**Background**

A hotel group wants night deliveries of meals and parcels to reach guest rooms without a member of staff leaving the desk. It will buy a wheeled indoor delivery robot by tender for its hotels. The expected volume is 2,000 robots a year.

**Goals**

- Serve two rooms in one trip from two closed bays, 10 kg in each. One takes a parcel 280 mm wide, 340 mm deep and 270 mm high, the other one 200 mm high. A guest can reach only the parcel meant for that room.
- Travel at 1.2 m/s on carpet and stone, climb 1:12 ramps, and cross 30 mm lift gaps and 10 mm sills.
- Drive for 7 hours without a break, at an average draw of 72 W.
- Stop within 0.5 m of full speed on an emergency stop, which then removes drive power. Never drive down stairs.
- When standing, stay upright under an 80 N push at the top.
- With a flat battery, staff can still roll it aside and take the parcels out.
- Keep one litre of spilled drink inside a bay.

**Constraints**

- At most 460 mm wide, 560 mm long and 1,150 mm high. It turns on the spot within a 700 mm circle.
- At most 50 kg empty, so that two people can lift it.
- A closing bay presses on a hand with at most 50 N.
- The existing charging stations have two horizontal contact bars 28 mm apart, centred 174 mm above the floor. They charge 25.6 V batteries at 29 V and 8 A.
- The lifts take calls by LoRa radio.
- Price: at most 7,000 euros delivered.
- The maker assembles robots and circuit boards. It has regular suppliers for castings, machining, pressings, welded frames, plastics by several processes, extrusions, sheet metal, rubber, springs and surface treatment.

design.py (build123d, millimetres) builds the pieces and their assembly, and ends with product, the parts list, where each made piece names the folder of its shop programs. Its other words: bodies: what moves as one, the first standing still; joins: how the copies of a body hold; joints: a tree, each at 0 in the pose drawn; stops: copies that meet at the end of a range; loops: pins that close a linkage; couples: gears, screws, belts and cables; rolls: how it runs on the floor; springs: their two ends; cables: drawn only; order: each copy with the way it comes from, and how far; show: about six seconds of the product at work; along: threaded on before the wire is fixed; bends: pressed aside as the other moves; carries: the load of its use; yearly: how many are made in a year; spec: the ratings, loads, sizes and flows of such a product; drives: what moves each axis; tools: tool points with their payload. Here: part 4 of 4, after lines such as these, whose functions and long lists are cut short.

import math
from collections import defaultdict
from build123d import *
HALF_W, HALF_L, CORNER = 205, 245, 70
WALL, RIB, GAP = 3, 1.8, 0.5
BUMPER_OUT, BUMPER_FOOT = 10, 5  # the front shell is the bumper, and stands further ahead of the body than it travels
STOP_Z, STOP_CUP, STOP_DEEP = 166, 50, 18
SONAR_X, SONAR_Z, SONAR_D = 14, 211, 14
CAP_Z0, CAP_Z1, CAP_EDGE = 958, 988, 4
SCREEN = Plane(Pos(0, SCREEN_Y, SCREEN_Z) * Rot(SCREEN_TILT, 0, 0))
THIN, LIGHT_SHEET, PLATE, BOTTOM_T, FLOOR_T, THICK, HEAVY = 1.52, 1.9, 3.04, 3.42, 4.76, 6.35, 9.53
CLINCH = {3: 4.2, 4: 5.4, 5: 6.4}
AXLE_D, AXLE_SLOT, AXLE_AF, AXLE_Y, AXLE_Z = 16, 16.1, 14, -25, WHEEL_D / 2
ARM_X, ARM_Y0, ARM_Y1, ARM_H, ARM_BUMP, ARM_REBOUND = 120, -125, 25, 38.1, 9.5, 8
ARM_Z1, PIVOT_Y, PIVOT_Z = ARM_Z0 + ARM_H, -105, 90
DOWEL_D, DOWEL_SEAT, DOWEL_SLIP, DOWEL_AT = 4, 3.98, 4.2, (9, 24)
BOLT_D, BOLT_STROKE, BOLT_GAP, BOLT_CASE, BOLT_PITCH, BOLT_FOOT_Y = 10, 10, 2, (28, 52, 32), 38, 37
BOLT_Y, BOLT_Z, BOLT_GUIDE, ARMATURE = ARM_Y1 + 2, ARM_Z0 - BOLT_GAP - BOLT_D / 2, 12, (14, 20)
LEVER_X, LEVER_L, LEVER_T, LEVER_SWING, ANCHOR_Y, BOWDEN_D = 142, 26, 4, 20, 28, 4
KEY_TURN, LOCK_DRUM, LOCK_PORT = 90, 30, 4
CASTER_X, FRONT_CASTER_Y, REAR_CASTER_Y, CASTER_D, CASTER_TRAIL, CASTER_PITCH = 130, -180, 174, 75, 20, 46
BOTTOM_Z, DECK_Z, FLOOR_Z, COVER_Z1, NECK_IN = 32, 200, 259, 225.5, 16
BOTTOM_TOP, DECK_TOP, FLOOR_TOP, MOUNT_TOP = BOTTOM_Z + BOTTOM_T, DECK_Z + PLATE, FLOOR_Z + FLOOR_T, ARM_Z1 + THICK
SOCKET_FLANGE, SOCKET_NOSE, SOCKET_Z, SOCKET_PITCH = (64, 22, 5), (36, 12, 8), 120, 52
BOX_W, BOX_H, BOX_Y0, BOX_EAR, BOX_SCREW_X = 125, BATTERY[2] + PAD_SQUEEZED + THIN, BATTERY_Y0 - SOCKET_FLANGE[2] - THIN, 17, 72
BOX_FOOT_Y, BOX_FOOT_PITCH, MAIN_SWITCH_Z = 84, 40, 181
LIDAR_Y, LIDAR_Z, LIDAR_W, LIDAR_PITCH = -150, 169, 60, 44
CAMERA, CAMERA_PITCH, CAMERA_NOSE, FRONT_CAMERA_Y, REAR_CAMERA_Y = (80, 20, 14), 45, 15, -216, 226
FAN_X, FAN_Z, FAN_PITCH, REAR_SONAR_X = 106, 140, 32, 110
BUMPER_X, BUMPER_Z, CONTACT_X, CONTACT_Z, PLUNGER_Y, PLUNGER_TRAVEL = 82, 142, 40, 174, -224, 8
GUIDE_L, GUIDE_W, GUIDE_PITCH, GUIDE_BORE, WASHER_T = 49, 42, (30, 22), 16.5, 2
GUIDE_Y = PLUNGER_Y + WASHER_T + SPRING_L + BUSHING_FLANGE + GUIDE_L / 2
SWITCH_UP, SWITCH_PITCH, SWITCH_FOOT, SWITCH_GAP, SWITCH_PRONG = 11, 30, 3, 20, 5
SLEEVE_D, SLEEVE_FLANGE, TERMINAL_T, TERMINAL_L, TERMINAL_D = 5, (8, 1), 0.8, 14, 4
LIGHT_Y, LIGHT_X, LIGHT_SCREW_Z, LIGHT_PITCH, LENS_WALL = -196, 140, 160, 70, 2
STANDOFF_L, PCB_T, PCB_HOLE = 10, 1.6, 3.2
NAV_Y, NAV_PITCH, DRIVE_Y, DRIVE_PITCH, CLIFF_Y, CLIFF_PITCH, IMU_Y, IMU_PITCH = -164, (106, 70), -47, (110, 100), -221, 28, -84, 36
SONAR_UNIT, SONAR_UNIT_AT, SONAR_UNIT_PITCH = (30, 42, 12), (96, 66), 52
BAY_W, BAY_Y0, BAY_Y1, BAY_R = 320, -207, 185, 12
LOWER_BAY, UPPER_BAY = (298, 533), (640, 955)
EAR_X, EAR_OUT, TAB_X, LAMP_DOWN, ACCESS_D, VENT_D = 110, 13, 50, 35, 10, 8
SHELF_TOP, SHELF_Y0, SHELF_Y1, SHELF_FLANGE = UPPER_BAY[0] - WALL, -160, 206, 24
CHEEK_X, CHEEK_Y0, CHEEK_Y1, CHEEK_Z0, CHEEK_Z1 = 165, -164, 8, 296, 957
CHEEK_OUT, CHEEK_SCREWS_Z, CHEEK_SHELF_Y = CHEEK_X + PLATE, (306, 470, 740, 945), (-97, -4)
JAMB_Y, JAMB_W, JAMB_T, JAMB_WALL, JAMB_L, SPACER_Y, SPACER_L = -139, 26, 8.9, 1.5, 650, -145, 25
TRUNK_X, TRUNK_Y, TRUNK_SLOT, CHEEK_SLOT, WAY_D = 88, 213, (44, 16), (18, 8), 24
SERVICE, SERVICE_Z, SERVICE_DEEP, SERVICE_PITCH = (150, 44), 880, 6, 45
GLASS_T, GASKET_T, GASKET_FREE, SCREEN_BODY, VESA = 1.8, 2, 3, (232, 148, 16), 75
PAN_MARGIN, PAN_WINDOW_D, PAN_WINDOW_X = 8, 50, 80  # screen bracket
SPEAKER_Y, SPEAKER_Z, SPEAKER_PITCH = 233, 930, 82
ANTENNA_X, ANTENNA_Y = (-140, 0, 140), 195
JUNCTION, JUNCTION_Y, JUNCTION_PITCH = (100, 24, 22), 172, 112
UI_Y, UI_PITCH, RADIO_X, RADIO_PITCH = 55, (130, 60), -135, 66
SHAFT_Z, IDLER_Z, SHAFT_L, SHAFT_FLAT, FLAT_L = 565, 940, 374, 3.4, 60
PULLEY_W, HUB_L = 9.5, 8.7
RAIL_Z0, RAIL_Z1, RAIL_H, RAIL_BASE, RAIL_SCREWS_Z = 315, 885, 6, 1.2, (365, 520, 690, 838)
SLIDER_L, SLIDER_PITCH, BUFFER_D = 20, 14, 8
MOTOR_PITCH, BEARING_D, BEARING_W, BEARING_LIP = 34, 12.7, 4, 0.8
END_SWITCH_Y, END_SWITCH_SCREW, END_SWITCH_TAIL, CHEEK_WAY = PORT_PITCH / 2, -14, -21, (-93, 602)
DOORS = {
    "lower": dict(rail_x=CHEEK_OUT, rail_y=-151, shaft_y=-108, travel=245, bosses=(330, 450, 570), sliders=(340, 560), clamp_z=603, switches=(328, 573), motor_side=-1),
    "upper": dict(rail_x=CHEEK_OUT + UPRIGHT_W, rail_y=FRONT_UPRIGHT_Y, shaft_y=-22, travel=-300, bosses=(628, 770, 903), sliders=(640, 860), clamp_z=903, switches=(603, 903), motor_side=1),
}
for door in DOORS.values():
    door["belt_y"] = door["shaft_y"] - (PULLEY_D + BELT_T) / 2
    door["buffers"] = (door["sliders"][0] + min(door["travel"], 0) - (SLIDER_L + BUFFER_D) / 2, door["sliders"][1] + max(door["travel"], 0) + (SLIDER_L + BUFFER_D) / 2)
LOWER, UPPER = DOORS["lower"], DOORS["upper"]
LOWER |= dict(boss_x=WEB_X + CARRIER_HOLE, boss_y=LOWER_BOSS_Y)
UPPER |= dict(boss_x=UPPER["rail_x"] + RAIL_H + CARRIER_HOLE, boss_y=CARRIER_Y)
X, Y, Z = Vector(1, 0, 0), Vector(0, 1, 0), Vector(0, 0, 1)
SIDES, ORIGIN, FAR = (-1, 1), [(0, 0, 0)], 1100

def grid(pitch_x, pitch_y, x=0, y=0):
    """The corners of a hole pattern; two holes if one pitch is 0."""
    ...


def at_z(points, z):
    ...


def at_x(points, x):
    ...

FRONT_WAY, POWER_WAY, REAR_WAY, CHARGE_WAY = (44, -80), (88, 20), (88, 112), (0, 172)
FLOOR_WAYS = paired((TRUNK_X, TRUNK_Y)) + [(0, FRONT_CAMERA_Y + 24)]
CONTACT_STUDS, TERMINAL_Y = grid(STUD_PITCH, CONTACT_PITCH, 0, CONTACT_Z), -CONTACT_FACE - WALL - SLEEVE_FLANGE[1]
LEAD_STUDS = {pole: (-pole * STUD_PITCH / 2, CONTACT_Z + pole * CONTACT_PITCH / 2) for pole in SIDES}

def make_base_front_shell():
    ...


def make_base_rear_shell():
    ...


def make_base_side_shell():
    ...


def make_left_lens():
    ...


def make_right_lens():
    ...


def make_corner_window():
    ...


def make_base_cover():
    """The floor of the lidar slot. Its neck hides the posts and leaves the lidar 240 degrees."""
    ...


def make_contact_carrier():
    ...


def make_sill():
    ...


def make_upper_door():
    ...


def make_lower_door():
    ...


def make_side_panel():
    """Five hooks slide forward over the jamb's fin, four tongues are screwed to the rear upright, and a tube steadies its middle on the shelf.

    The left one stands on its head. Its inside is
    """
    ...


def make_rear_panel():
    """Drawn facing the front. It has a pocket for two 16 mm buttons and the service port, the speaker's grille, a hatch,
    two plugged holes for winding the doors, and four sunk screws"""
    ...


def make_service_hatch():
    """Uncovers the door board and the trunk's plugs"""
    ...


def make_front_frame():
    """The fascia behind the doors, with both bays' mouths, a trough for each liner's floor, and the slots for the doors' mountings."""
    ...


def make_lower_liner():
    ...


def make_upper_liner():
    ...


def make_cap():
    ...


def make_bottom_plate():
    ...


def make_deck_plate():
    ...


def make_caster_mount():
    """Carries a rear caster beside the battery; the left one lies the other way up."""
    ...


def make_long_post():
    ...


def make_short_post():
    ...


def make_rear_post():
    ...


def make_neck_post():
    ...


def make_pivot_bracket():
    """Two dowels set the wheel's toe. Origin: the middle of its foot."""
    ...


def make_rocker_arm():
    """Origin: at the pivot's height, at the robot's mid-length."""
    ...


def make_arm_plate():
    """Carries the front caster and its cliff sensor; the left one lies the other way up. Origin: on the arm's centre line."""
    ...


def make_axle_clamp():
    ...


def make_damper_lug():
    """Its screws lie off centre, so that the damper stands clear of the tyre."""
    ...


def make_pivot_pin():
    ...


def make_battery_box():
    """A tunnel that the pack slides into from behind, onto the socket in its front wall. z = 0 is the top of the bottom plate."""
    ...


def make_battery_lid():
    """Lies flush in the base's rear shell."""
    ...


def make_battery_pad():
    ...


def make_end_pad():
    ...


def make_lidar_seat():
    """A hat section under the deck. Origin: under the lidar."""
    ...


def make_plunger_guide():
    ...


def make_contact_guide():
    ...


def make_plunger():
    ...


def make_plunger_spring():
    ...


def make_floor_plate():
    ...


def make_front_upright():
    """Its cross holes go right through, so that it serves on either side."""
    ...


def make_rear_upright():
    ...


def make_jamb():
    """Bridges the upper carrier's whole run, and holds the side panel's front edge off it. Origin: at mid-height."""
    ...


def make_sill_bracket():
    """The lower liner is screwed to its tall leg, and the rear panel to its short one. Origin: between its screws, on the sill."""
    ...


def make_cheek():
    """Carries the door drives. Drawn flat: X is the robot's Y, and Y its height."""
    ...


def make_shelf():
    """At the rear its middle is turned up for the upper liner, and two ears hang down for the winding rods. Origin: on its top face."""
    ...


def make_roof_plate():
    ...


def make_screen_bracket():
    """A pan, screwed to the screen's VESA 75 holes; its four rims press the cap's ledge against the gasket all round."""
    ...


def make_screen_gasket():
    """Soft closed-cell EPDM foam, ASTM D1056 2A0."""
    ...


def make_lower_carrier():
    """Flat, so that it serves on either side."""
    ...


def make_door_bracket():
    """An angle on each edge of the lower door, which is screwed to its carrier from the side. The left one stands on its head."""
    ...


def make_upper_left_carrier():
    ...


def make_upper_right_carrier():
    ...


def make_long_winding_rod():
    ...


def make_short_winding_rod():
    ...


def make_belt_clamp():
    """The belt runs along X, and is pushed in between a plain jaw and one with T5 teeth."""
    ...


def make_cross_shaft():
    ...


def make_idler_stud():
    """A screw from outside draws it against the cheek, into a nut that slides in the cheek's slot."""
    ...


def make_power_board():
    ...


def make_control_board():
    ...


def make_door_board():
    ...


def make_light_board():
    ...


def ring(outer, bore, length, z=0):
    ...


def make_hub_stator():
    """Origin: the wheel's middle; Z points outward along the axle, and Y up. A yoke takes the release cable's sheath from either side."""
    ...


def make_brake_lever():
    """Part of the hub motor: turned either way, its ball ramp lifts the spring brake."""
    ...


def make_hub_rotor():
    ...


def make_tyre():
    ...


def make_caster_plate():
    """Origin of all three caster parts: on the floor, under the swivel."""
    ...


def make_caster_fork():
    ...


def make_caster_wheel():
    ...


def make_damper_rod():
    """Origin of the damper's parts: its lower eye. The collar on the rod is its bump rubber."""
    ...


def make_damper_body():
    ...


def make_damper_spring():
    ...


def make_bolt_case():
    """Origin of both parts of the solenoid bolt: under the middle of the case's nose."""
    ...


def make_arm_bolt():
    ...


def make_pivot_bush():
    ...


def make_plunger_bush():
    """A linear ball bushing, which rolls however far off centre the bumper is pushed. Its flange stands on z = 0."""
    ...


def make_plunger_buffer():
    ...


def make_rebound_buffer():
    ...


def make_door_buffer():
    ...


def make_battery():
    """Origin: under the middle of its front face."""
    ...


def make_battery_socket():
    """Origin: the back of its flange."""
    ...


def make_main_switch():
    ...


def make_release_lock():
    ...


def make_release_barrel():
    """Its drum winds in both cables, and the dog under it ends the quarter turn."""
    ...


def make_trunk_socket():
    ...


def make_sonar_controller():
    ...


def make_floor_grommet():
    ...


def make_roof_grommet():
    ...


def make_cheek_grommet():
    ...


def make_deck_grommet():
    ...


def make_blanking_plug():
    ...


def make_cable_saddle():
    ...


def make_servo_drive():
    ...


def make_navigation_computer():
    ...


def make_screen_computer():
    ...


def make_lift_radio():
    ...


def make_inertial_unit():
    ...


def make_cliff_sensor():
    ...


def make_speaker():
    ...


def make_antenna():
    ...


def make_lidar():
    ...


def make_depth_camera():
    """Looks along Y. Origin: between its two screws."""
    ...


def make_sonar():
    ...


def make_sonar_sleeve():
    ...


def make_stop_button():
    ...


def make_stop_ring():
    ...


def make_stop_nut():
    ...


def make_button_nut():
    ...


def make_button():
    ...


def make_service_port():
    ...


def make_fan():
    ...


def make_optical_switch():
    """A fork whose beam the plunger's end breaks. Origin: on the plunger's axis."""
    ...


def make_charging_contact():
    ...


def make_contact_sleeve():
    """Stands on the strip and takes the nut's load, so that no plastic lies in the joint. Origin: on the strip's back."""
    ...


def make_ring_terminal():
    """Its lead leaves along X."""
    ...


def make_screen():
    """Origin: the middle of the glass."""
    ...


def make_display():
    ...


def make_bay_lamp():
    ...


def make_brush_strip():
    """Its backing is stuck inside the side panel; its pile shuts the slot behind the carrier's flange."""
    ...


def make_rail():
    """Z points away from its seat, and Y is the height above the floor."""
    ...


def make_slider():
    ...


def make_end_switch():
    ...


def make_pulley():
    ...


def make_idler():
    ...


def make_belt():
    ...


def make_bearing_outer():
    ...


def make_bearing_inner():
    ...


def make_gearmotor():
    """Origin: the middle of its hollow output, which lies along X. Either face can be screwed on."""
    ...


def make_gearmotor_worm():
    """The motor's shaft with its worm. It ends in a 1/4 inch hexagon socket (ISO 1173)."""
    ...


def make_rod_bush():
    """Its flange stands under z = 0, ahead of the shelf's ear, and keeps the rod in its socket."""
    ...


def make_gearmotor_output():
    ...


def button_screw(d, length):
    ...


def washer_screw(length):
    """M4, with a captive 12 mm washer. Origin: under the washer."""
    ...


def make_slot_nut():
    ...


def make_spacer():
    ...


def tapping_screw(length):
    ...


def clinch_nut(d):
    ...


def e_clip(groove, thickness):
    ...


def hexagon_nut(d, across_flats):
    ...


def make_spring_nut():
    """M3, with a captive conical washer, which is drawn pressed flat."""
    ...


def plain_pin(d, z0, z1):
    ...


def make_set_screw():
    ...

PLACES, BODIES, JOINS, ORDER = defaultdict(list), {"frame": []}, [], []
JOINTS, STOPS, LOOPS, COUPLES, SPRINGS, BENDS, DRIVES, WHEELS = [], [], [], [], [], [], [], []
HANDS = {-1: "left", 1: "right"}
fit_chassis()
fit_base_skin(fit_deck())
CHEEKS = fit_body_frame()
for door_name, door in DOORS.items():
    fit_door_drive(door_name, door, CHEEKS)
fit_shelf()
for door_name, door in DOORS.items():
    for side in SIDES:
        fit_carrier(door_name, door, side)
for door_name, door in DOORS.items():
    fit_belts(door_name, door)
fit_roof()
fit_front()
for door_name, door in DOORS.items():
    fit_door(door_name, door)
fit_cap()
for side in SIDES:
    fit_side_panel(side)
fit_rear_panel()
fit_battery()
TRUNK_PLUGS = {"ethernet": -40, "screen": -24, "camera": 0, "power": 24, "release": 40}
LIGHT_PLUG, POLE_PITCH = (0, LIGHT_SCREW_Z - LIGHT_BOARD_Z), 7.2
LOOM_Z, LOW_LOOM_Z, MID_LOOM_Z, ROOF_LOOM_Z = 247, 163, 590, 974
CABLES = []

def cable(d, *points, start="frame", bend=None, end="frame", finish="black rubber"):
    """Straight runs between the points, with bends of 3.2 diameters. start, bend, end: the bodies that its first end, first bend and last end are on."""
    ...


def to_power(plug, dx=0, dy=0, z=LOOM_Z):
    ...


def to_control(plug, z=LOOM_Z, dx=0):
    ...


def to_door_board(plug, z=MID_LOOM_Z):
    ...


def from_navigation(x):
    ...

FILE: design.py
def to_screen_computer(x):
    return [(x, UI_Y + 62, ROOF_LOOM_Z), (x, UI_Y + 37, ROOF_LOOM_Z)]


def through_deck(way, side, dx, dy, z0=LOW_LOOM_Z, z1=LOOM_Z):
    return [(side * (way[0] + dx), way[1] + dy, z) for z in (z0, z1)]


def trunk(x, z0, z1):
    return [(x, TRUNK_Y, z0), (x, TRUNK_Y, z1)]


def to_trunk_socket(plug, row, z):
    """row: 1 for the lead from the base, -1 for the one that goes on into the body."""
    return [(TRUNK_PLUGS[plug], JUNCTION_Y + 5 * row, height) for height in (z, SHELF_TOP - STANDOFF_L - JUNCTION[2] + 3)]


def to_sonar_controller(socket, z):
    return [(SONAR_UNIT_AT[0], SONAR_UNIT_AT[1] + 7 * socket, height) for height in (z, DECK_TOP + SONAR_UNIT[2] - 3)]


def wire_supply_and_wheels():
    drive_x, drive_z, socket_y, switch_y, half = 45.5, BOTTOM_TOP + 18, BOX_Y0 + THIN - 6, HALF_L - 36, POLE_PITCH / 2
    riser_y, lane_z = socket_y - 15, 160
    # 4 mm2
    cable(4, (0, socket_y, SOCKET_Z), (0, riser_y, SOCKET_Z), (0, riser_y, lane_z), *through_deck(POWER_WAY, 1, 0, -half, lane_z), *to_power("battery", dy=-half))
    to_switch = [(10, riser_y, 153), (FAN_X - 4, 80, 156), (FAN_X - 4, 150, MAIN_SWITCH_Z), (FAN_X - 4, switch_y, MAIN_SWITCH_Z)]
    cable(4, (10, socket_y, SOCKET_Z), (10, riser_y, SOCKET_Z), *to_switch, finish="red plastic")
    from_switch = [(FAN_X + 4, y, MAIN_SWITCH_Z) for y in (switch_y, 80)]
    cable(4, *from_switch, *through_deck(POWER_WAY, 1, 0, half, MAIN_SWITCH_Z), *to_power("battery", dy=half), finish="red plastic")
    gauge = [(-10, socket_y, SOCKET_Z), (-10, riser_y, SOCKET_Z), (-10, riser_y, lane_z)]
    cable(3, *gauge, *through_deck(POWER_WAY, -1, -6, 0, lane_z, 236), *to_power("gauge", z=236))  # the BMS's CAN
    for pole, finish in zip(SIDES, ("black rubber", "red plastic")):
        dy, (stud_x, stud_z) = pole * half, LEAD_STUDS[pole]
        socket = [(x, DRIVE_Y + 26 + dy, drive_z) for x in (-drive_x, -POWER_WAY[0])]
        cable(4, *socket, *through_deck(POWER_WAY, -1, 0, dy, 120), *to_power("drive", dy=dy), finish=finish)  # 4 mm2
        terminal = [(stud_x + pole * dx, TERMINAL_Y - (TERMINAL_T + TERMINAL_D) / 2, stud_z) for dx in (TERMINAL_L, TERMINAL_L + 16)]
        cable(3, *terminal, (pole * 12, 200, stud_z), *through_deck(CHARGE_WAY, pole, 4, 0, stud_z, 252), *to_power("charge", dx=pole * 2.5, z=252), start="contacts", finish=finish)
    for side, hand in HANDS.items():
        loop = [(106, AXLE_Y, AXLE_Z), (76, AXLE_Y, AXLE_Z), (76, -10, 130), (66, -56, 130), (66, -56, drive_z), (drive_x, -56, drive_z)]
        cable(6, *[(side * x, y, z) for x, y, z in loop], start=f"{hand} arm")  # phases, encoder and brake
        cable(2, (side * 73, -32, 133), *through_deck(POWER_WAY, side, 6, -3, z1=232), *to_power(f"{hand} brake", z=232))  # the brake's pair branches off
        lead = [(side * x, BOLT_Y + 18, BOLT_Z) for x in (ARM_X - BOLT_CASE[0] / 2, POWER_WAY[0] + 6)]
        cable(2, *lead, *through_deck(POWER_WAY, side, 6, 3, z1=253), *to_control("bolts", 253, 2 * side))
        wire = [(side * LEVER_X, y, AXLE_Z + LEVER_L) for y in (AXLE_Y + 4, ARM_Y1)] + [(side * 125, 80, 124)]
        lock_x = side * LOCK_PORT - FAN_X
        across = [(x, 112, 153) for x in (112, lock_x)] if side > 0 else []
        lock = [(lock_x, y, MAIN_SWITCH_Z + LOCK_PORT) for y in (170, HALF_L - LOCK_DRUM)]
        cable(BOWDEN_D, *wire, *across, *lock, start=f"{hand} brake lever", bend=f"{hand} arm", end="brake release")  # Bowden cable
    socket = [(-drive_x, DRIVE_Y, drive_z), (-58, DRIVE_Y, drive_z), (-58, DRIVE_Y, 156)]
    cable(3, *socket, *through_deck(REAR_WAY, -1, 0, -6, 156, 236), *to_control("drive", 236))  # CAN, enable and quick stop


def wire_base():
    face_y, prong = -HALF_L - BUMPER_OUT, (SWITCH_GAP + SWITCH_PRONG) / 2
    for side, hand in HANDS.items():
        x = side * LIGHT_X
        lead = [(x, LIGHT_Y - BUMPER_OUT + PCB_T, LIGHT_SCREW_Z), (x, -180, LIGHT_SCREW_Z), (x, -160, 182), (side * 108, -112, 182)]
        cable(3, *lead, *through_deck(FRONT_WAY, side, 5, -2, 182), *to_control(f"{hand} light"), start="bumper")
        lead = [(side * (BUMPER_X - prong), GUIDE_Y - BUMPER_OUT + GUIDE_L / 2 + dy, BUMPER_Z) for dy in (10, 24)]
        cable(3, *lead, *through_deck(FRONT_WAY, side, 1, -6), *to_control(f"{hand} bumper"))
        lead = [(side * x, CLIFF_Y, ARM_Z1 - 9) for x in (CASTER_X - 10, 45)]
        cable(3, *lead, (side * 45, -150, 140), *through_deck(FRONT_WAY, side, -5, -3, 140), *to_control(f"{hand} cliff"), start=f"{hand} arm")
        x, z = side * SONAR_X, 252 + 2 * side
        lead = [(x, face_y + 9, SONAR_Z), (x, -214, SONAR_Z), (side * 59, -190, SONAR_Z), (side * 59, -68, SONAR_Z), (side * 59, -68, z)]
        cable(3, *lead, *to_sonar_controller(-1.5 - side / 2, z), start="bumper")
        x, z = side * REAR_SONAR_X, 238 - 2 * side
        cable(3, (x, HALF_L - 9, SONAR_Z), (x, 150, SONAR_Z), (x, 150, z), *to_sonar_controller(1.5 + side / 2, z))
        lead = [(side * (CONTACT_X + prong), -GUIDE_Y - GUIDE_L / 2 - dy, CONTACT_Z) for dy in (10, 34)]
        cable(3, *lead, *through_deck(REAR_WAY, side, 0, 6, CONTACT_Z, 232), *to_control(f"{hand} dock", 232))
    lead = [(0, face_y + STOP_DEEP + 30, z) for z in (STOP_Z - 10.5, 130)]
    cable(4, *lead, *through_deck(FRONT_WAY, -1, 0, 1, 130, 240), *to_power("stop", z=240), start="bumper")
    cable(4, *from_navigation(12), (12, -120, 130), *through_deck(FRONT_WAY, 1, 0, 1, 130, 240), *to_power("computer", z=240))  # 12 V and CAN
    cable(4, *from_navigation(-8), (-8, -92, 110), (-8, -92, LIDAR_Z + 13), (-8, LIDAR_Y + LIDAR_W / 2, LIDAR_Z + 13))  # lidar
    camera_z = DECK_TOP + CAMERA[2] / 2
    rear_camera = [*through_deck(CHARGE_WAY, 1, 0, 6, 170, camera_z), (0, REAR_CAMERA_Y + CAMERA_NOSE - CAMERA[1], camera_z)]
    cable(3, *from_navigation(2), (2, -90, 95), (0, -20, 170), *rear_camera)
    cable(6, *to_power("control", z=250)[::-1], *to_control("supply", 250))
    cable(3, *to_sonar_controller(0, 232)[::-1], *to_control("sonar", 232))
    cable(2, (0, IMU_Y + 9, DECK_TOP + 7), (0, IMU_Y + 24, DECK_TOP + 7), (0, IMU_Y + 24, 256), *to_control("inertial", 256))
    cable(2, (-FAN_X - 16, 227, FAN_Z + 20), (-FAN_X - 16, 227, 184), (-FAN_X - 16, 140, 184), *through_deck(REAR_WAY, -1, 6, 0, 184, 240), *to_control("fan", 240))


def wire_body():
    for side, plug, finish in ((-1, "ethernet", "blue plastic"), (1, "camera", "black rubber")):
        lead = [*from_navigation(side * 24), (side * 24, -70, 95), (side * 66, 10, 184), *through_deck(REAR_WAY, side, -5, 0, 184, 244), (side * 102, 145, 244)]
        cable(4, *lead, *trunk(side * 102, 244, 560), *to_trunk_socket(plug, 1, 560), finish=finish)
    cable(4, *to_trunk_socket("ethernet", -1, 584)[::-1], *trunk(-102, 584, ROOF_LOOM_Z), (-85, UI_Y + 62, ROOF_LOOM_Z), *to_screen_computer(-24), finish="blue plastic")
    camera_z, way_y, z = FLOOR_Z - CAMERA[2] / 2, FLOOR_WAYS[-1][1], FLOOR_TOP + 8
    lead = [(0, FRONT_CAMERA_Y - CAMERA_NOSE + CAMERA[1], camera_z), (0, way_y, camera_z), (0, way_y, z), (0, TRUNK_Y, z)]
    cable(3, *lead, *trunk(72, z, 550), *to_trunk_socket("camera", -1, 550))  # front camera
    cable(4, *to_power("screen", z=243)[::-1], (-58, 190, 243), *trunk(-90, 243, 552), *to_trunk_socket("screen", 1, 552))
    cable(4, *to_trunk_socket("screen", -1, 578)[::-1], *trunk(-90, 578, ROOF_LOOM_Z), (-72, UI_Y + 68, ROOF_LOOM_Z), *to_screen_computer(-17))
    cable(5, *to_power("doors", z=240)[::-1], (-42, 190, 240), *trunk(-76, 240, MID_LOOM_Z), *to_door_board("supply"))
    for side, plug in zip(SIDES, ("power", "release")):
        x, tail, riser = side * SERVICE_PITCH, HALF_L - SERVICE_DEEP - 26, 80 + 3 * side
        cable(3, *to_control(plug)[::-1], (40, 190, LOOM_Z), *trunk(riser, LOOM_Z, 568), *to_trunk_socket(plug, 1, 568))
        cable(3, (x, tail, SERVICE_Z), (x, 196, SERVICE_Z), (x, 196, 840), *trunk(riser, 740, 582), *to_trunk_socket(plug, -1, 582))
    cable(3, (0, tail, SERVICE_Z), (0, 196, SERVICE_Z), (0, 196, 905), *trunk(78, 940, ROOF_LOOM_Z), (70, UI_Y + 62, ROOF_LOOM_Z), *to_screen_computer(24))  # service port
    for name, bay, y in (("lower", LOWER_BAY, 198), ("upper", UPPER_BAY, TRUNK_Y)):
        z = bay[1] - LAMP_DOWN
        cable(3, (TRUNK_X, BAY_Y1 - WALL, z), (TRUNK_X, y, z), (TRUNK_X, y, MID_LOOM_Z), *to_door_board(f"{name} lamp"))
    for name, door in DOORS.items():
        lead = [(door["motor_side"] * x, door["shaft_y"] + 86, SHAFT_Z + 24) for x in (CHEEK_X - 31, 100)]
        cable(4, *lead, *to_door_board(f"{name} motor", SHAFT_Z + 24))  # motor and Hall encoder
    lane = CHEEK_OUT + 3.5
    for k, z in enumerate(height + END_SWITCH_TAIL for height in LOWER["switches"]):
        y, way_y, way_z = LOWER["rail_y"] + END_SWITCH_Y, CHEEK_WAY[0] + 1.2 - 2.4 * k, CHEEK_WAY[1] + 3 - 4 * k
        cable(2, (lane, y, z), (lane, y, z - 10), (lane, way_y, z - 10), (lane, way_y, way_z), (100, way_y, way_z), *to_door_board(f"lower switch {k}", way_z))
    for k, z in enumerate(height + END_SWITCH_TAIL for height in UPPER["switches"]):
        x, y, behind = -UPPER["rail_x"] - 2.5, UPPER["rail_y"] + END_SWITCH_Y, CHEEK_Y1 + 12 + 4 * k
        cable(2, (x, y, z), (x, y, z - 8), (x, y + 7.2, z - 22), (-lane, y + 7.2, z - 42), (-lane, behind, z - 42), (-lane, behind, 606), *to_door_board(f"upper switch {k}", 606))
    # The screen's lead (video, touch and 12 V) lies in a loop round the computer, so that it is plugged in with the cap lifted.
    back, drop = (SCREEN.from_local_coords((PAN_WINDOW_X, 0, -GLASS_T - SCREEN_BODY[2] - down)) for down in (0, 20))
    cable(4, back, drop, (PAN_WINDOW_X, UI_Y + 85, drop.Z), (-2, UI_Y + 85, drop.Z), to_screen_computer(-2)[1])
    cable(3, (RADIO_X + 15, UI_Y, 970), (-95, UI_Y, 970), (-95, UI_Y + 72, 968), (-10, UI_Y + 72, 968), to_screen_computer(-10)[1])  # lift radio
    cable(2, (30, SPEAKER_Y - 10, SPEAKER_Z), (30, TRUNK_Y - 10, SPEAKER_Z), *trunk(98, SPEAKER_Z, ROOF_LOOM_Z), (78, UI_Y + 56, ROOF_LOOM_Z), (17, UI_Y + 56, ROOF_LOOM_Z), to_screen_computer(17)[1])  # speaker
    for k, x in enumerate(ANTENNA_X):
        side = 1 if x >= 0 else -1
        cable(1.2, (x, ANTENNA_Y, CAP_Z1 - WALL - 1), (x, ANTENNA_Y, 978), (side * 56, 180, 978), (side * 56, 124, 978), *to_screen_computer(5 + 5 * k))


wire_supply_and_wheels()
wire_base()
wire_body()

WHITE, ZINC = "#e6e2d8 plastic", "zinc steel"
HUB_MOTOR = "hub servo motor wheel 140 mm, 24 V 150 W, with 1024-line encoder, 6 N m spring brake, its release lever, and tyre"
SOLENOID = "solenoid bolt 10 mm, stroke 10, shot by its spring, 24 V 5 W, 1 kN shear, with a switch that closes when it is fully shot"
RELEASE = "key-operated quarter-turn actuator 22 mm for two Bowden cables, with detents"
CASTER = "twin-wheel swivel castor 75 mm, 50 kg"
DAMPER = "coil-over damper 110 mm, stroke 17, spring 8 N/mm of free length 64"
GEARMOTOR = "motor 24 V 15 W with worm gearbox 50:1, hollow D shaft, Hall encoder and hand-winding socket"
BEARING = "flanged ball bearing FR1810ZZ"
TOUCHSCREEN = "touchscreen 10.1 inch 1280 x 800, 12 V 4 W"
PITCHES = {3: 0.5, 4: 0.7, 5: 0.8, 16: 1, 22: 1}


def made(material, finish, *names):
    return {name: {"folder": name.lower().replace(" ", "_"), "material": material, "finish": finish} for name in names}


def bought(name, finish, grams, threads=(), **more):
    return {"bought": name, "finish": finish, "grams": grams, "threads": list(threads), **more}


def female(d, mouths, way, depth):
    return [{"male": False, "d": d, "pitch": PITCHES[d], "from": mouth, "to": tuple(Vector(mouth) + way * depth)} for mouth in mouths]


def male(d, z0, z1):
    return [{"male": True, "d": d, "pitch": PITCHES[d], "from": (0, 0, z0), "to": (0, 0, z1)}]


def copies(piece, shape):
    return [place * shape for place in PLACES[piece]]


if __name__ == "__main__":
    assembly = Compound(children=[
        *copies("Cap", make_cap()),  # Cap
        *copies("Upper door", make_upper_door()),  # Upper door
        *copies("Lower door", make_lower_door()),  # Lower door
        *copies("Side panel", make_side_panel()),  # Side panel
        *copies("Rear panel", make_rear_panel()),  # Rear panel
        *copies("Service hatch", make_service_hatch()),  # Service hatch
        *copies("Front frame", make_front_frame()),  # Front frame
        *copies("Sill", make_sill()),  # Sill
        *copies("Base cover", make_base_cover()),  # Base cover
        *copies("Upper liner", make_upper_liner()),  # Upper liner
        *copies("Lower liner", make_lower_liner()),  # Lower liner
        *copies("Base front shell", make_base_front_shell()),  # Base front shell
        *copies("Base rear shell", make_base_rear_shell()),  # Base rear shell
        *copies("Base side shell", make_base_side_shell()),  # Base side shell
        *copies("Left lens", make_left_lens()),  # Left lens
        *copies("Right lens", make_right_lens()),  # Right lens
        *copies("Corner window", make_corner_window()),  # Corner window
        *copies("Contact carrier", make_contact_carrier()),  # Contact carrier
        *copies("Belt clamp", make_belt_clamp()),  # Belt clamp
        *copies("Bottom plate", make_bottom_plate()),  # Bottom plate
        *copies("Caster mount", make_caster_mount()),  # Caster mount
        *copies("Pivot bracket", make_pivot_bracket()),  # Pivot bracket
        *copies("Rocker arm", make_rocker_arm()),  # Rocker arm
        *copies("Arm plate", make_arm_plate()),  # Arm plate
        *copies("Axle clamp", make_axle_clamp()),  # Axle clamp
        *copies("Damper lug", make_damper_lug()),  # Damper lug
        *copies("Plunger guide", make_plunger_guide()),  # Plunger guide
        *copies("Contact guide", make_contact_guide()),  # Contact guide
        *copies("Cheek", make_cheek()),  # Cheek
        *copies("Battery box", make_battery_box()),  # Battery box
        *copies("Battery lid", make_battery_lid()),  # Battery lid
        *copies("Lidar seat", make_lidar_seat()),  # Lidar seat
        *copies("Screen bracket", make_screen_bracket()),  # Screen bracket
        *copies("Sill bracket", make_sill_bracket()),  # Sill bracket
        *copies("Door bracket", make_door_bracket()),  # Door bracket
        *copies("Lower carrier", make_lower_carrier()),  # Lower carrier
        *copies("Upper left carrier", make_upper_left_carrier()),  # Upper left carrier
        *copies("Upper right carrier", make_upper_right_carrier()),  # Upper right carrier
        *copies("Deck plate", make_deck_plate()),  # Deck plate
        *copies("Floor plate", make_floor_plate()),  # Floor plate
        *copies("Shelf", make_shelf()),  # Shelf
        *copies("Roof plate", make_roof_plate()),  # Roof plate
        *copies("Long post", make_long_post()),  # Long post
        *copies("Short post", make_short_post()),  # Short post
        *copies("Rear post", make_rear_post()),  # Rear post
        *copies("Neck post", make_neck_post()),  # Neck post
        *copies("Front upright", make_front_upright()),  # Front upright
        *copies("Rear upright", make_rear_upright()),  # Rear upright
        *copies("Jamb", make_jamb()),  # Jamb
        *copies("Long winding rod", make_long_winding_rod()),  # Long winding rod
        *copies("Short winding rod", make_short_winding_rod()),  # Short winding rod
        *copies("Plunger", make_plunger()),  # Plunger
        *copies("Idler stud", make_idler_stud()),  # Idler stud
        *copies("Cross shaft", make_cross_shaft()),  # Cross shaft
        *copies("Pivot pin", make_pivot_pin()),  # Pivot pin
        *copies("Plunger spring", make_plunger_spring()),  # Plunger spring
        *copies("Charging contact", make_charging_contact()),  # Charging contact
        *copies("Battery pad", make_battery_pad()),  # Battery pad
        *copies("End pad", make_end_pad()),  # End pad
        *copies("Screen gasket", make_screen_gasket()),  # Screen gasket
        *copies("Power board", make_power_board()),  # Power board
        *copies("Control board", make_control_board()),  # Control board
        *copies("Door board", make_door_board()),  # Door board
        *copies("Light board", make_light_board()),  # Light board
        *copies("Hub stator", make_hub_stator()),  # Hub stator
        *copies("Brake lever", make_brake_lever()),  # Brake lever
        *copies("Hub rotor", make_hub_rotor()),  # Hub rotor
        *copies("Tyre", make_tyre()),  # Tyre
        *copies("Caster plate", make_caster_plate()),  # Caster plate
        *copies("Caster fork", make_caster_fork()),  # Caster fork
        *copies("Caster wheel", make_caster_wheel()),  # Caster wheel
        *copies("Damper rod", make_damper_rod()),  # Damper rod
        *copies("Damper body", make_damper_body()),  # Damper body
        *copies("Damper spring", make_damper_spring()),  # Damper spring
        *copies("Bolt case", make_bolt_case()),  # Bolt case
        *copies("Arm bolt", make_arm_bolt()),  # Arm bolt

        *copies("Pivot bush", make_pivot_bush()),  # Pivot bush
        *copies("Plunger bush", make_plunger_bush()),  # Plunger bush
        *copies("Plunger buffer", make_plunger_buffer()),  # Plunger buffer
        *copies("Rebound buffer", make_rebound_buffer()),  # Rebound buffer
        *copies("Door buffer", make_door_buffer()),  # Door buffer
        *copies("Battery", make_battery()),  # Battery
        *copies("Battery socket", make_battery_socket()),  # Battery socket
        *copies("Main switch", make_main_switch()),  # Main switch
        *copies("Release lock", make_release_lock()),  # Release lock
        *copies("Release barrel", make_release_barrel()),  # Release barrel
        *copies("Trunk socket", make_trunk_socket()),  # Trunk socket
        *copies("Deck grommet", make_deck_grommet()),  # Deck grommet
        *copies("Floor grommet", make_floor_grommet()),  # Floor grommet
        *copies("Roof grommet", make_roof_grommet()),  # Roof grommet
        *copies("Cheek grommet", make_cheek_grommet()),  # Cheek grommet
        *copies("Blanking plug", make_blanking_plug()),  # Blanking plug
        *copies("Cable saddle", make_cable_saddle()),  # Cable saddle
        *copies("Servo drive", make_servo_drive()),  # Servo drive
        *copies("Navigation computer", make_navigation_computer()),  # Navigation computer
        *copies("Screen computer", make_screen_computer()),  # Screen computer
        *copies("Lift radio", make_lift_radio()),  # Lift radio
        *copies("Inertial unit", make_inertial_unit()),  # Inertial unit
        *copies("Cliff sensor", make_cliff_sensor()),  # Cliff sensor
        *copies("Lidar", make_lidar()),  # Lidar
        *copies("Depth camera", make_depth_camera()),  # Depth camera
        *copies("Sonar", make_sonar()),  # Sonar
        *copies("Sonar sleeve", make_sonar_sleeve()),  # Sonar sleeve
        *copies("Sonar controller", make_sonar_controller()),  # Sonar controller
        *copies("Optical switch", make_optical_switch()),  # Optical switch
        *copies("End switch", make_end_switch()),  # End switch
        *copies("Stop button", make_stop_button()),  # Stop button
        *copies("Stop ring", make_stop_ring()),  # Stop ring
        *copies("Stop nut", make_stop_nut()),  # Stop nut
        *copies("Power button", make_button()),  # Power button
        *copies("Release button", make_button()),  # Release button
        *copies("Service port", make_service_port()),  # Service port
        *copies("Button nut", make_button_nut()),  # Button nut
        *copies("Fan", make_fan()),  # Fan
        *copies("Speaker", make_speaker()),  # Speaker
        *copies("Antenna", make_antenna()),  # Antenna
        *copies("Screen", make_screen()),  # Screen
        *copies("Display", make_display()),  # Display
        *copies("Bay lamp", make_bay_lamp()),  # Bay lamp
        *copies("Brush strip", make_brush_strip()),  # Brush strip
        *copies("Rail", make_rail()),  # Rail
        *copies("Slider", make_slider()),  # Slider
        *copies("Gearmotor", make_gearmotor()),  # Gearmotor
        *copies("Gearmotor output", make_gearmotor_output()),  # Gearmotor output
        *copies("Gearmotor worm", make_gearmotor_worm()),  # Gearmotor worm
        *copies("Rod bush", make_rod_bush()),  # Rod bush
        *copies("Bearing outer", make_bearing_outer()),  # Bearing outer
        *copies("Bearing inner", make_bearing_inner()),  # Bearing inner
        *copies("Pulley", make_pulley()),  # Pulley
        *copies("Idler", make_idler()),  # Idler
        *copies("Belt", make_belt()),  # Belt
        *copies("Screw M3x4", button_screw(3, 4)),  # Screw M3x4
        *copies("Screw M3x5", button_screw(3, 5)),  # Screw M3x5
        *copies("Screw M3x6", button_screw(3, 6)),  # Screw M3x6
        *copies("Screw M3x8", button_screw(3, 8)),  # Screw M3x8
        *copies("Screw M4x8", button_screw(4, 8)),  # Screw M4x8
        *copies("Screw M4x10", button_screw(4, 10)),  # Screw M4x10
        *copies("Screw M4x20", button_screw(4, 20)),  # Screw M4x20
        *copies("Screw M5x10", button_screw(5, 10)),  # Screw M5x10
        *copies("Screw M5x12", button_screw(5, 12)),  # Screw M5x12
        *copies("Screw M5x16", button_screw(5, 16)),  # Screw M5x16
        *copies("Screw M5x35", button_screw(5, 35)),  # Screw M5x35
        *copies("Screw M6x20", button_screw(6, 20)),  # Screw M6x20
        *copies("Screw M8x16", button_screw(8, 16)),  # Screw M8x16
        *copies("Screw M8x20", button_screw(8, 20)),  # Screw M8x20
        *copies("Screw 3.5x9.5", tapping_screw(9.5)),  # Screw 3.5x9.5
        *copies("Screw 3.5x13", tapping_screw(13)),  # Screw 3.5x13
        *copies("Screw 3.5x19", tapping_screw(19)),  # Screw 3.5x19
        *copies("Clinch nut M3", clinch_nut(3)),  # Clinch nut M3
        *copies("Clinch nut M4", clinch_nut(4)),  # Clinch nut M4
        *copies("Clinch nut M5", clinch_nut(5)),  # Clinch nut M5
        *copies("Washer screw M4x10", washer_screw(10)),  # Washer screw M4x10
        *copies("Washer screw M4x25", washer_screw(25)),  # Washer screw M4x25
        *copies("Slot nut", make_slot_nut()),  # Slot nut
        *copies("Spacer", make_spacer()),  # Spacer
        *copies("Dowel", plain_pin(DOWEL_D, 0, 8)),  # Dowel
        *copies("Set screw", make_set_screw()),  # Set screw
        *copies("Standoff", ring(CLINCH[3], 3, STANDOFF_L)),  # Standoff
        *copies("Insert M3", ring(4, 3, 6, -6)),  # Insert M3
        *copies("Insert M4", ring(5, 4, 8, -8)),  # Insert M4
        *copies("Insert M8", ring(9, 8, 12, -12)),  # Insert M8
        *copies("Washer", ring(24, 8.4, WASHER_T)),  # Washer
        *copies("Clip 8", e_clip(8, 1)),  # Clip 8
        *copies("Nut M2.5", hexagon_nut(2.5, 5)),  # Nut M2.5
        *copies("Clamp stud", plain_pin(2.5, 0, 12)),  # Clamp stud
        *copies("Contact sleeve", make_contact_sleeve()),  # Contact sleeve
        *copies("Ring terminal", make_ring_terminal()),  # Ring terminal
        *copies("Spring nut", make_spring_nut()),  # Spring nut
        *copies("Contact stud", plain_pin(3, 0, 12)),  # Contact stud
        *copies("Post stud", plain_pin(8, -30, 0)),  # Post stud
    ])

product = {
    "name": "Hotel delivery robot",
    "yearly": 2000,
    "pieces": {
        **made("ABS", WHITE, "Cap", "Upper door", "Lower door", "Side panel", "Rear panel", "Service hatch", "Front frame", "Sill", "Base cover", "Upper liner", "Lower liner"),
        **made("PC-ABS", WHITE, "Base front shell", "Base rear shell", "Base side shell"),
        **made("PC", "#ffffff plastic", "Left lens", "Right lens"),
        **made("PC", "#303030 plastic", "Corner window"),
        **made("PC-ABS V0", "black plastic", "Contact carrier"),
        **made("acetal (POM)", "black plastic", "Belt clamp"),
        **made("structural steel S355", "black paint", "Bottom plate"),
        **made("aluminium 5052-H32", "aluminium", "Caster mount"),
        **made("mild steel S235", ZINC, "Pivot bracket"),
        **made("aluminium 6061-T6", "aluminium", "Rocker arm"),
        **made("mild steel S235", ZINC, "Arm plate", "Axle clamp", "Damper lug", "Plunger guide", "Contact guide"),
        **made("aluminium 5052-H32", "aluminium", "Cheek"),
        **made("steel DC01", ZINC, "Battery box", "Lidar seat", "Screen bracket", "Sill bracket"),
        **made("steel DC01", "#e6e2d8 paint", "Battery lid"),
        **made("steel DC01", "blackened steel", "Door bracket", "Lower carrier", "Upper left carrier", "Upper right carrier"),
        **made("aluminium 5052-H32", "aluminium", "Deck plate", "Floor plate", "Shelf", "Roof plate"),
        **made("aluminium 6061-T6", "aluminium", "Long post", "Short post", "Rear post", "Neck post"),
        **made("aluminium 6063-T6", "aluminium", "Front upright", "Rear upright"),
        **made("aluminium 6063-T6", "black anodised aluminium", "Jamb"),
        **made("stainless steel 303", "stainless steel", "Idler stud", "Cross shaft", "Long winding rod", "Short winding rod"),
        **made("hardened shaft steel", "steel", "Plunger"),
        **made("cold-heading steel C10C", ZINC, "Pivot pin"),
        **made("stainless steel 304", "stainless steel", "Plunger spring"),
        **made("brass C260", "nickel", "Charging contact"),
        **made("foam", "black rubber", "Battery pad", "End pad", "Screen gasket"),
        **made("FR4", "green plastic", "Power board", "Control board", "Door board", "Light board"),
        "Hub stator": bought(HUB_MOTOR, "steel", 1840),  # 340 g of it are the brake
        "Brake lever": bought(HUB_MOTOR, ZINC, 12),
        "Hub rotor": bought(HUB_MOTOR, "aluminium", 1200),
        "Tyre": bought(HUB_MOTOR, "black rubber", 260, material="rubber"),
        "Caster plate": bought(CASTER, ZINC, 190),
        "Caster fork": bought(CASTER, "dark grey plastic", 125),
        "Caster wheel": bought(CASTER, "dark grey plastic", 160),
        "Damper rod": bought(DAMPER, "steel", 50),
        "Damper body": bought(DAMPER, "black paint", 70),
        "Damper spring": bought(DAMPER, "red paint", 60),
        "Bolt case": bought(SOLENOID, ZINC, 140),
        "Arm bolt": bought(SOLENOID, "stainless steel", 38),
        "Pivot bush": bought("flanged polymer bush 10 x 12 x 10", "dark grey plastic", 1, material="acetal (POM)"),
        "Plunger bush": bought("long linear ball bushing 3/8 x 5/8 inch with oval flange", "steel", 70),
        "Plunger buffer": bought("rubber tube buffer 15 x 32 for a 3/8 inch rod", "black rubber", 4, material="rubber"),
        "Rebound buffer": bought("rubber buffer 12 x 14 with M3 stud", "black rubber", 2, male(3, 0, -4)),
        "Door buffer": bought("rubber buffer 8 x 4 with M3 stud", "black rubber", 1, male(3, 0, -5)),
        "Battery": bought("slide-in LiFePO4 battery pack 25.6 V 20 Ah with 30 A blade fuse, BMS protection, thermistor and CAN gauge", "blue plastic", 4600),
        "Battery socket": bought("floating blind-mate connector, two 40 A blades and three signal pins", "black plastic", 25, female(3, at_z(grid(SOCKET_PITCH, 0), 0), Z, SOCKET_FLANGE[2])),
        "Main switch": bought("key isolator switch 22 mm, 32 V 50 A", "black plastic", 45, male(22, 0, -14)),
        "Release lock": bought(RELEASE, "black plastic", 40, male(22, 0, -14)),
        "Release barrel": bought(RELEASE, "nickel", 35),
        "Trunk socket": bought("coupler block for five keyed plugs: RJ45, USB-C and three JST XH", "black plastic", 40),
        "Deck grommet": bought("rubber grommet for a 24 mm hole in 3 mm", "black rubber", 2, material="rubber"),
        "Floor grommet": bought("oval rubber grommet 44 x 16 for 4.8 mm", "black rubber", 2, material="rubber"),
        "Roof grommet": bought("oval rubber grommet 44 x 16 for 1.9 mm", "black rubber", 1, material="rubber"),
        "Cheek grommet": bought("oval rubber grommet 18 x 8 for 3 mm", "black rubber", 1, material="rubber"),
        "Blanking plug": bought("silicone blanking plug for a 16 mm hole", "#e6e2d8 plastic", 2, material="silicone"),
        "Cable saddle": bought("self-adhesive flat cable clamp 44 x 10", "black plastic", 3),
        "Servo drive": bought("two-channel servo drive 24 V 2 x 15 A, CAN, with dynamic brake", "black paint", 430),
        "Navigation computer": bought("fanless navigation computer 12 V 15 W, 8 GB", "black paint", 600),
        "Screen computer": bought("Android computer 12 V 6 W, 8 GB, Wi-Fi and 4G", "aluminium", 220),
        "Lift radio": bought("LoRa lift radio 5 V 0.5 W", "black plastic", 40),
        "Inertial unit": bought("six-axis inertial sensor 5 V", "black plastic", 15),
        "Cliff sensor": bought("infrared cliff sensor 5 V", "black plastic", 6),
        "Lidar": bought("time-of-flight lidar 25 m, 12 V 2 W, Ethernet", "black plastic", 190, female(3, at_z(grid(LIDAR_PITCH, LIDAR_PITCH), 0), Z, 6)),
        "Depth camera": bought("slim depth camera 0.15 to 3 m, 87 x 58 degrees, USB 5 V 2 W", "black plastic", 40, female(3, at_z(grid(CAMERA_PITCH, 0), 0), Z, 6)),
        "Sonar": bought("ultrasonic transducer 10 mm, 40 kHz, with shielded lead", "black plastic", 2),
        "Sonar controller": bought("four-channel ultrasonic ranging controller 5 V, CAN", "black plastic", 20),
        "Sonar sleeve": bought("rubber sleeve for a 10 mm ultrasonic sensor", "black rubber", 1, material="rubber"),
        "Optical switch": bought("slotted optical switch 20 mm, 5 V", "black plastic", 4),
        "End switch": bought("flat inductive proximity sensor 8 x 25, 24 V NPN, range 2.5 mm", "orange plastic", 5),
        "Stop button": bought("emergency stop button 22 mm, two NC contacts, 24 V 3 A", "#b02020 plastic", 40, male(22, 0, -14)),
        "Stop ring": bought("guard ring for a 22 mm stop button", "#d8b4b0 plastic", 6),
        "Stop nut": bought("panel nut M22 x 1", "black plastic", 3, female(22, ORIGIN, Z, 4)),
        "Power button": bought("power push button 16 mm, 24 V 2 A", "stainless steel", 15, male(16, 0, -14)),
        "Release button": bought("wheel release push button 16 mm, two poles, 24 V 2 A", "stainless steel", 15, male(16, 0, -14)),
        "Service port": bought("USB-C panel socket 16 mm", "black plastic", 10, male(16, 0, -14)),
        "Button nut": bought("panel nut M16 x 1", "nickel", 4, female(16, ORIGIN, Z, 4)),
        "Fan": bought("fan 40 x 10, 5 V 1 W", "black plastic", 15),
        "Speaker": bought("box speaker 70 x 30, 4 ohm 5 W", "black plastic", 40),
        "Antenna": bought("self-adhesive foil antenna 60 x 14", "black plastic", 2),
        "Screen": bought(TOUCHSCREEN, "black plastic", 560, female(4, at_z(grid(VESA, VESA), -GLASS_T - SCREEN_BODY[2]), Z, 8)),
        "Display": bought(TOUCHSCREEN, "#bfe3ff plastic", 160),
        "Bay lamp": bought("self-adhesive LED bar 24 V 2 W", "#ffffff plastic", 15),
        "Brush strip": bought("self-adhesive brush strip 6 x 9", "black plastic", 10),
        "Rail": bought("aluminium guide rail 17 x 570, drilled to order", "aluminium", 60),
        "Slider": bought("polymer carriage for a 17 mm rail", "dark grey plastic", 2, female(3, at_z(grid(0, SLIDER_PITCH), RAIL_H), -Z, 3)),
        "Gearmotor": bought(GEARMOTOR, ZINC, 330, [t for side in SIDES for t in female(4, at_x(grid(MOTOR_PITCH, MOTOR_PITCH), side * 17), X * -side, 8)]),
        "Gearmotor output": bought(GEARMOTOR, "steel", 50),
        "Gearmotor worm": bought(GEARMOTOR, "steel", 50),
        "Rod bush": bought("flanged polymer bush 10 x 7 with 1/4 inch hexagon bore", "dark grey plastic", 1, material="acetal (POM)"),
        "Bearing outer": bought(BEARING, "steel", 1),
        "Bearing inner": bought(BEARING, "steel", 1),
        "Pulley": bought("timing pulley T5, 20 teeth, bore 5/16 inch", "aluminium", 22, female(4, [(0, 10, -PULLEY_W / 2 - 4)], -Y, 6)),
        "Idler": bought("timing idler T5, 20 teeth, bushed 8 mm", "aluminium", 18),
        "Belt": bought("timing belt T5 850 x 6", "black rubber", 12, material="rubber"),
        "Screw M3x4": {"bought": "ISO7380 M3x4"},
        "Screw M3x5": {"bought": "ISO7380 M3x5"},
        "Screw M3x6": {"bought": "ISO7380 M3x6"},
        "Screw M3x8": {"bought": "ISO7380 M3x8"},
        "Screw M4x8": {"bought": "ISO7380 M4x8"},
        "Screw M4x10": {"bought": "ISO7380 M4x10"},
        "Screw M4x20": {"bought": "ISO7380 M4x20"},
        "Screw M5x10": {"bought": "ISO7380 M5x10"},
        "Screw M5x12": {"bought": "ISO7380 M5x12"},
        "Screw M5x16": {"bought": "ISO7380 M5x16"},
        "Screw M5x35": {"bought": "ISO7380 M5x35"},
        "Screw M6x20": {"bought": "ISO7380 M6x20"},
        "Screw M8x16": {"bought": "ISO7380 M8x16"},
        "Screw M8x20": {"bought": "ISO7380 M8x20"},
        "Screw 3.5x9.5": {"bought": "TAPPING 3.5x9.5"},
        "Screw 3.5x13": {"bought": "TAPPING 3.5x13"},
        "Screw 3.5x19": {"bought": "TAPPING 3.5x19"},
        "Clinch nut M3": {"bought": "CLINCH M3"},
        "Clinch nut M4": {"bought": "CLINCH M4"},
        "Clinch nut M5": {"bought": "CLINCH M5"},
        "Washer screw M4x10": bought("button head screw M4 x 10 with captive 12 mm washer", ZINC, 2, male(4, 0, -9)),
        "Washer screw M4x25": bought("button head screw M4 x 25 with captive 12 mm washer", ZINC, 3.5, male(4, 0, -24)),
        "Slot nut": bought("T-slot nut M4 for a 6 mm slot", ZINC, 2, female(4, [(0, 0, 2.5)], -Z, 4.5)),
        "Spacer": bought("hexagon spacer M4 x 25, male and female", ZINC, 10, male(4, 0, -4) + female(4, [(0, 0, SPACER_L)], -Z, 10)),
        "Dowel": {"bought": "ISO2338 4x8"},
        "Set screw": {"bought": "ISO4026 M4x6"},
        "Standoff": {"bought": "STANDOFF M3x10"},
        "Insert M3": {"bought": "INSERT M3x6"},
        "Insert M4": {"bought": "INSERT M4x8"},
        "Insert M8": {"bought": "INSERT M8x12"},
        "Washer": bought("large washer ISO 7093 M8", ZINC, 6),
        "Clip 8": {"bought": "DIN6799 8"},
        "Nut M2.5": {"bought": "ISO4032 M2.5"},
        "Clamp stud": {"bought": "STUD M2.5x12"},
        "Contact sleeve": bought("flanged brass compression limiter M3, 5 x 3", "nickel", 0.7, material="brass C360"),
        "Ring terminal": bought("crimp ring terminal M3 for 1.5 mm2", "nickel", 0.8, material="copper"),
        "Spring nut": bought("nut M3 with captive conical spring washer", ZINC, 0.5, female(3, ORIGIN, Z, 3)),
        "Contact stud": {"bought": "STUD M3x12"},
        "Post stud": {"bought": "ROD M8x30"},
    },
    "bodies": BODIES,
    "joins": JOINS,
    "joints": JOINTS,
    "stops": STOPS,
    "loops": LOOPS,
    "couples": COUPLES,
    "springs": SPRINGS,
    "bends": BENDS,
    "drives": DRIVES,
    "rolls": {"along": [0, -1, 0], "wheels": WHEELS},
    "cables": CABLES,
    "order": ORDER,
    "tools": [{"on": f"{name} liner-1", "at": [0, 0, bay[0]], "payload_kg": 10} for name, bay in (("Lower", LOWER_BAY), ("Upper", UPPER_BAY))],
    "carries": [{"on": ["Lower liner-1"], "newtons": 100}, {"on": ["Upper liner-1"], "newtons": 100}],
    "show": [
        {"light": True, "seconds": 0.3},
        {"move": {"left bolt": BOLT_STROKE, "right bolt": BOLT_STROKE}, "seconds": 0.1},
        {"move": {"roll": 450}, "seconds": 1.5},
        {"move": {"left bolt": 0, "right bolt": 0}, "seconds": 0.1},
        {"move": {"upper door": 300}, "seconds": 3},
        {"move": {"upper door": 0, "lower door": 245}, "seconds": 3},
        {"move": {"lower door": 0}, "seconds": 2.5},
        {"move": {"left bolt": BOLT_STROKE, "right bolt": BOLT_STROKE}, "seconds": 0.1},
        {"move": {"roll": 0}, "seconds": 1.5},
    ],
    "spec": {"size": [410, 503, 1019], "grams": 50000, "volts": 25.6, "watts": 72, "run_hours": 7},
}
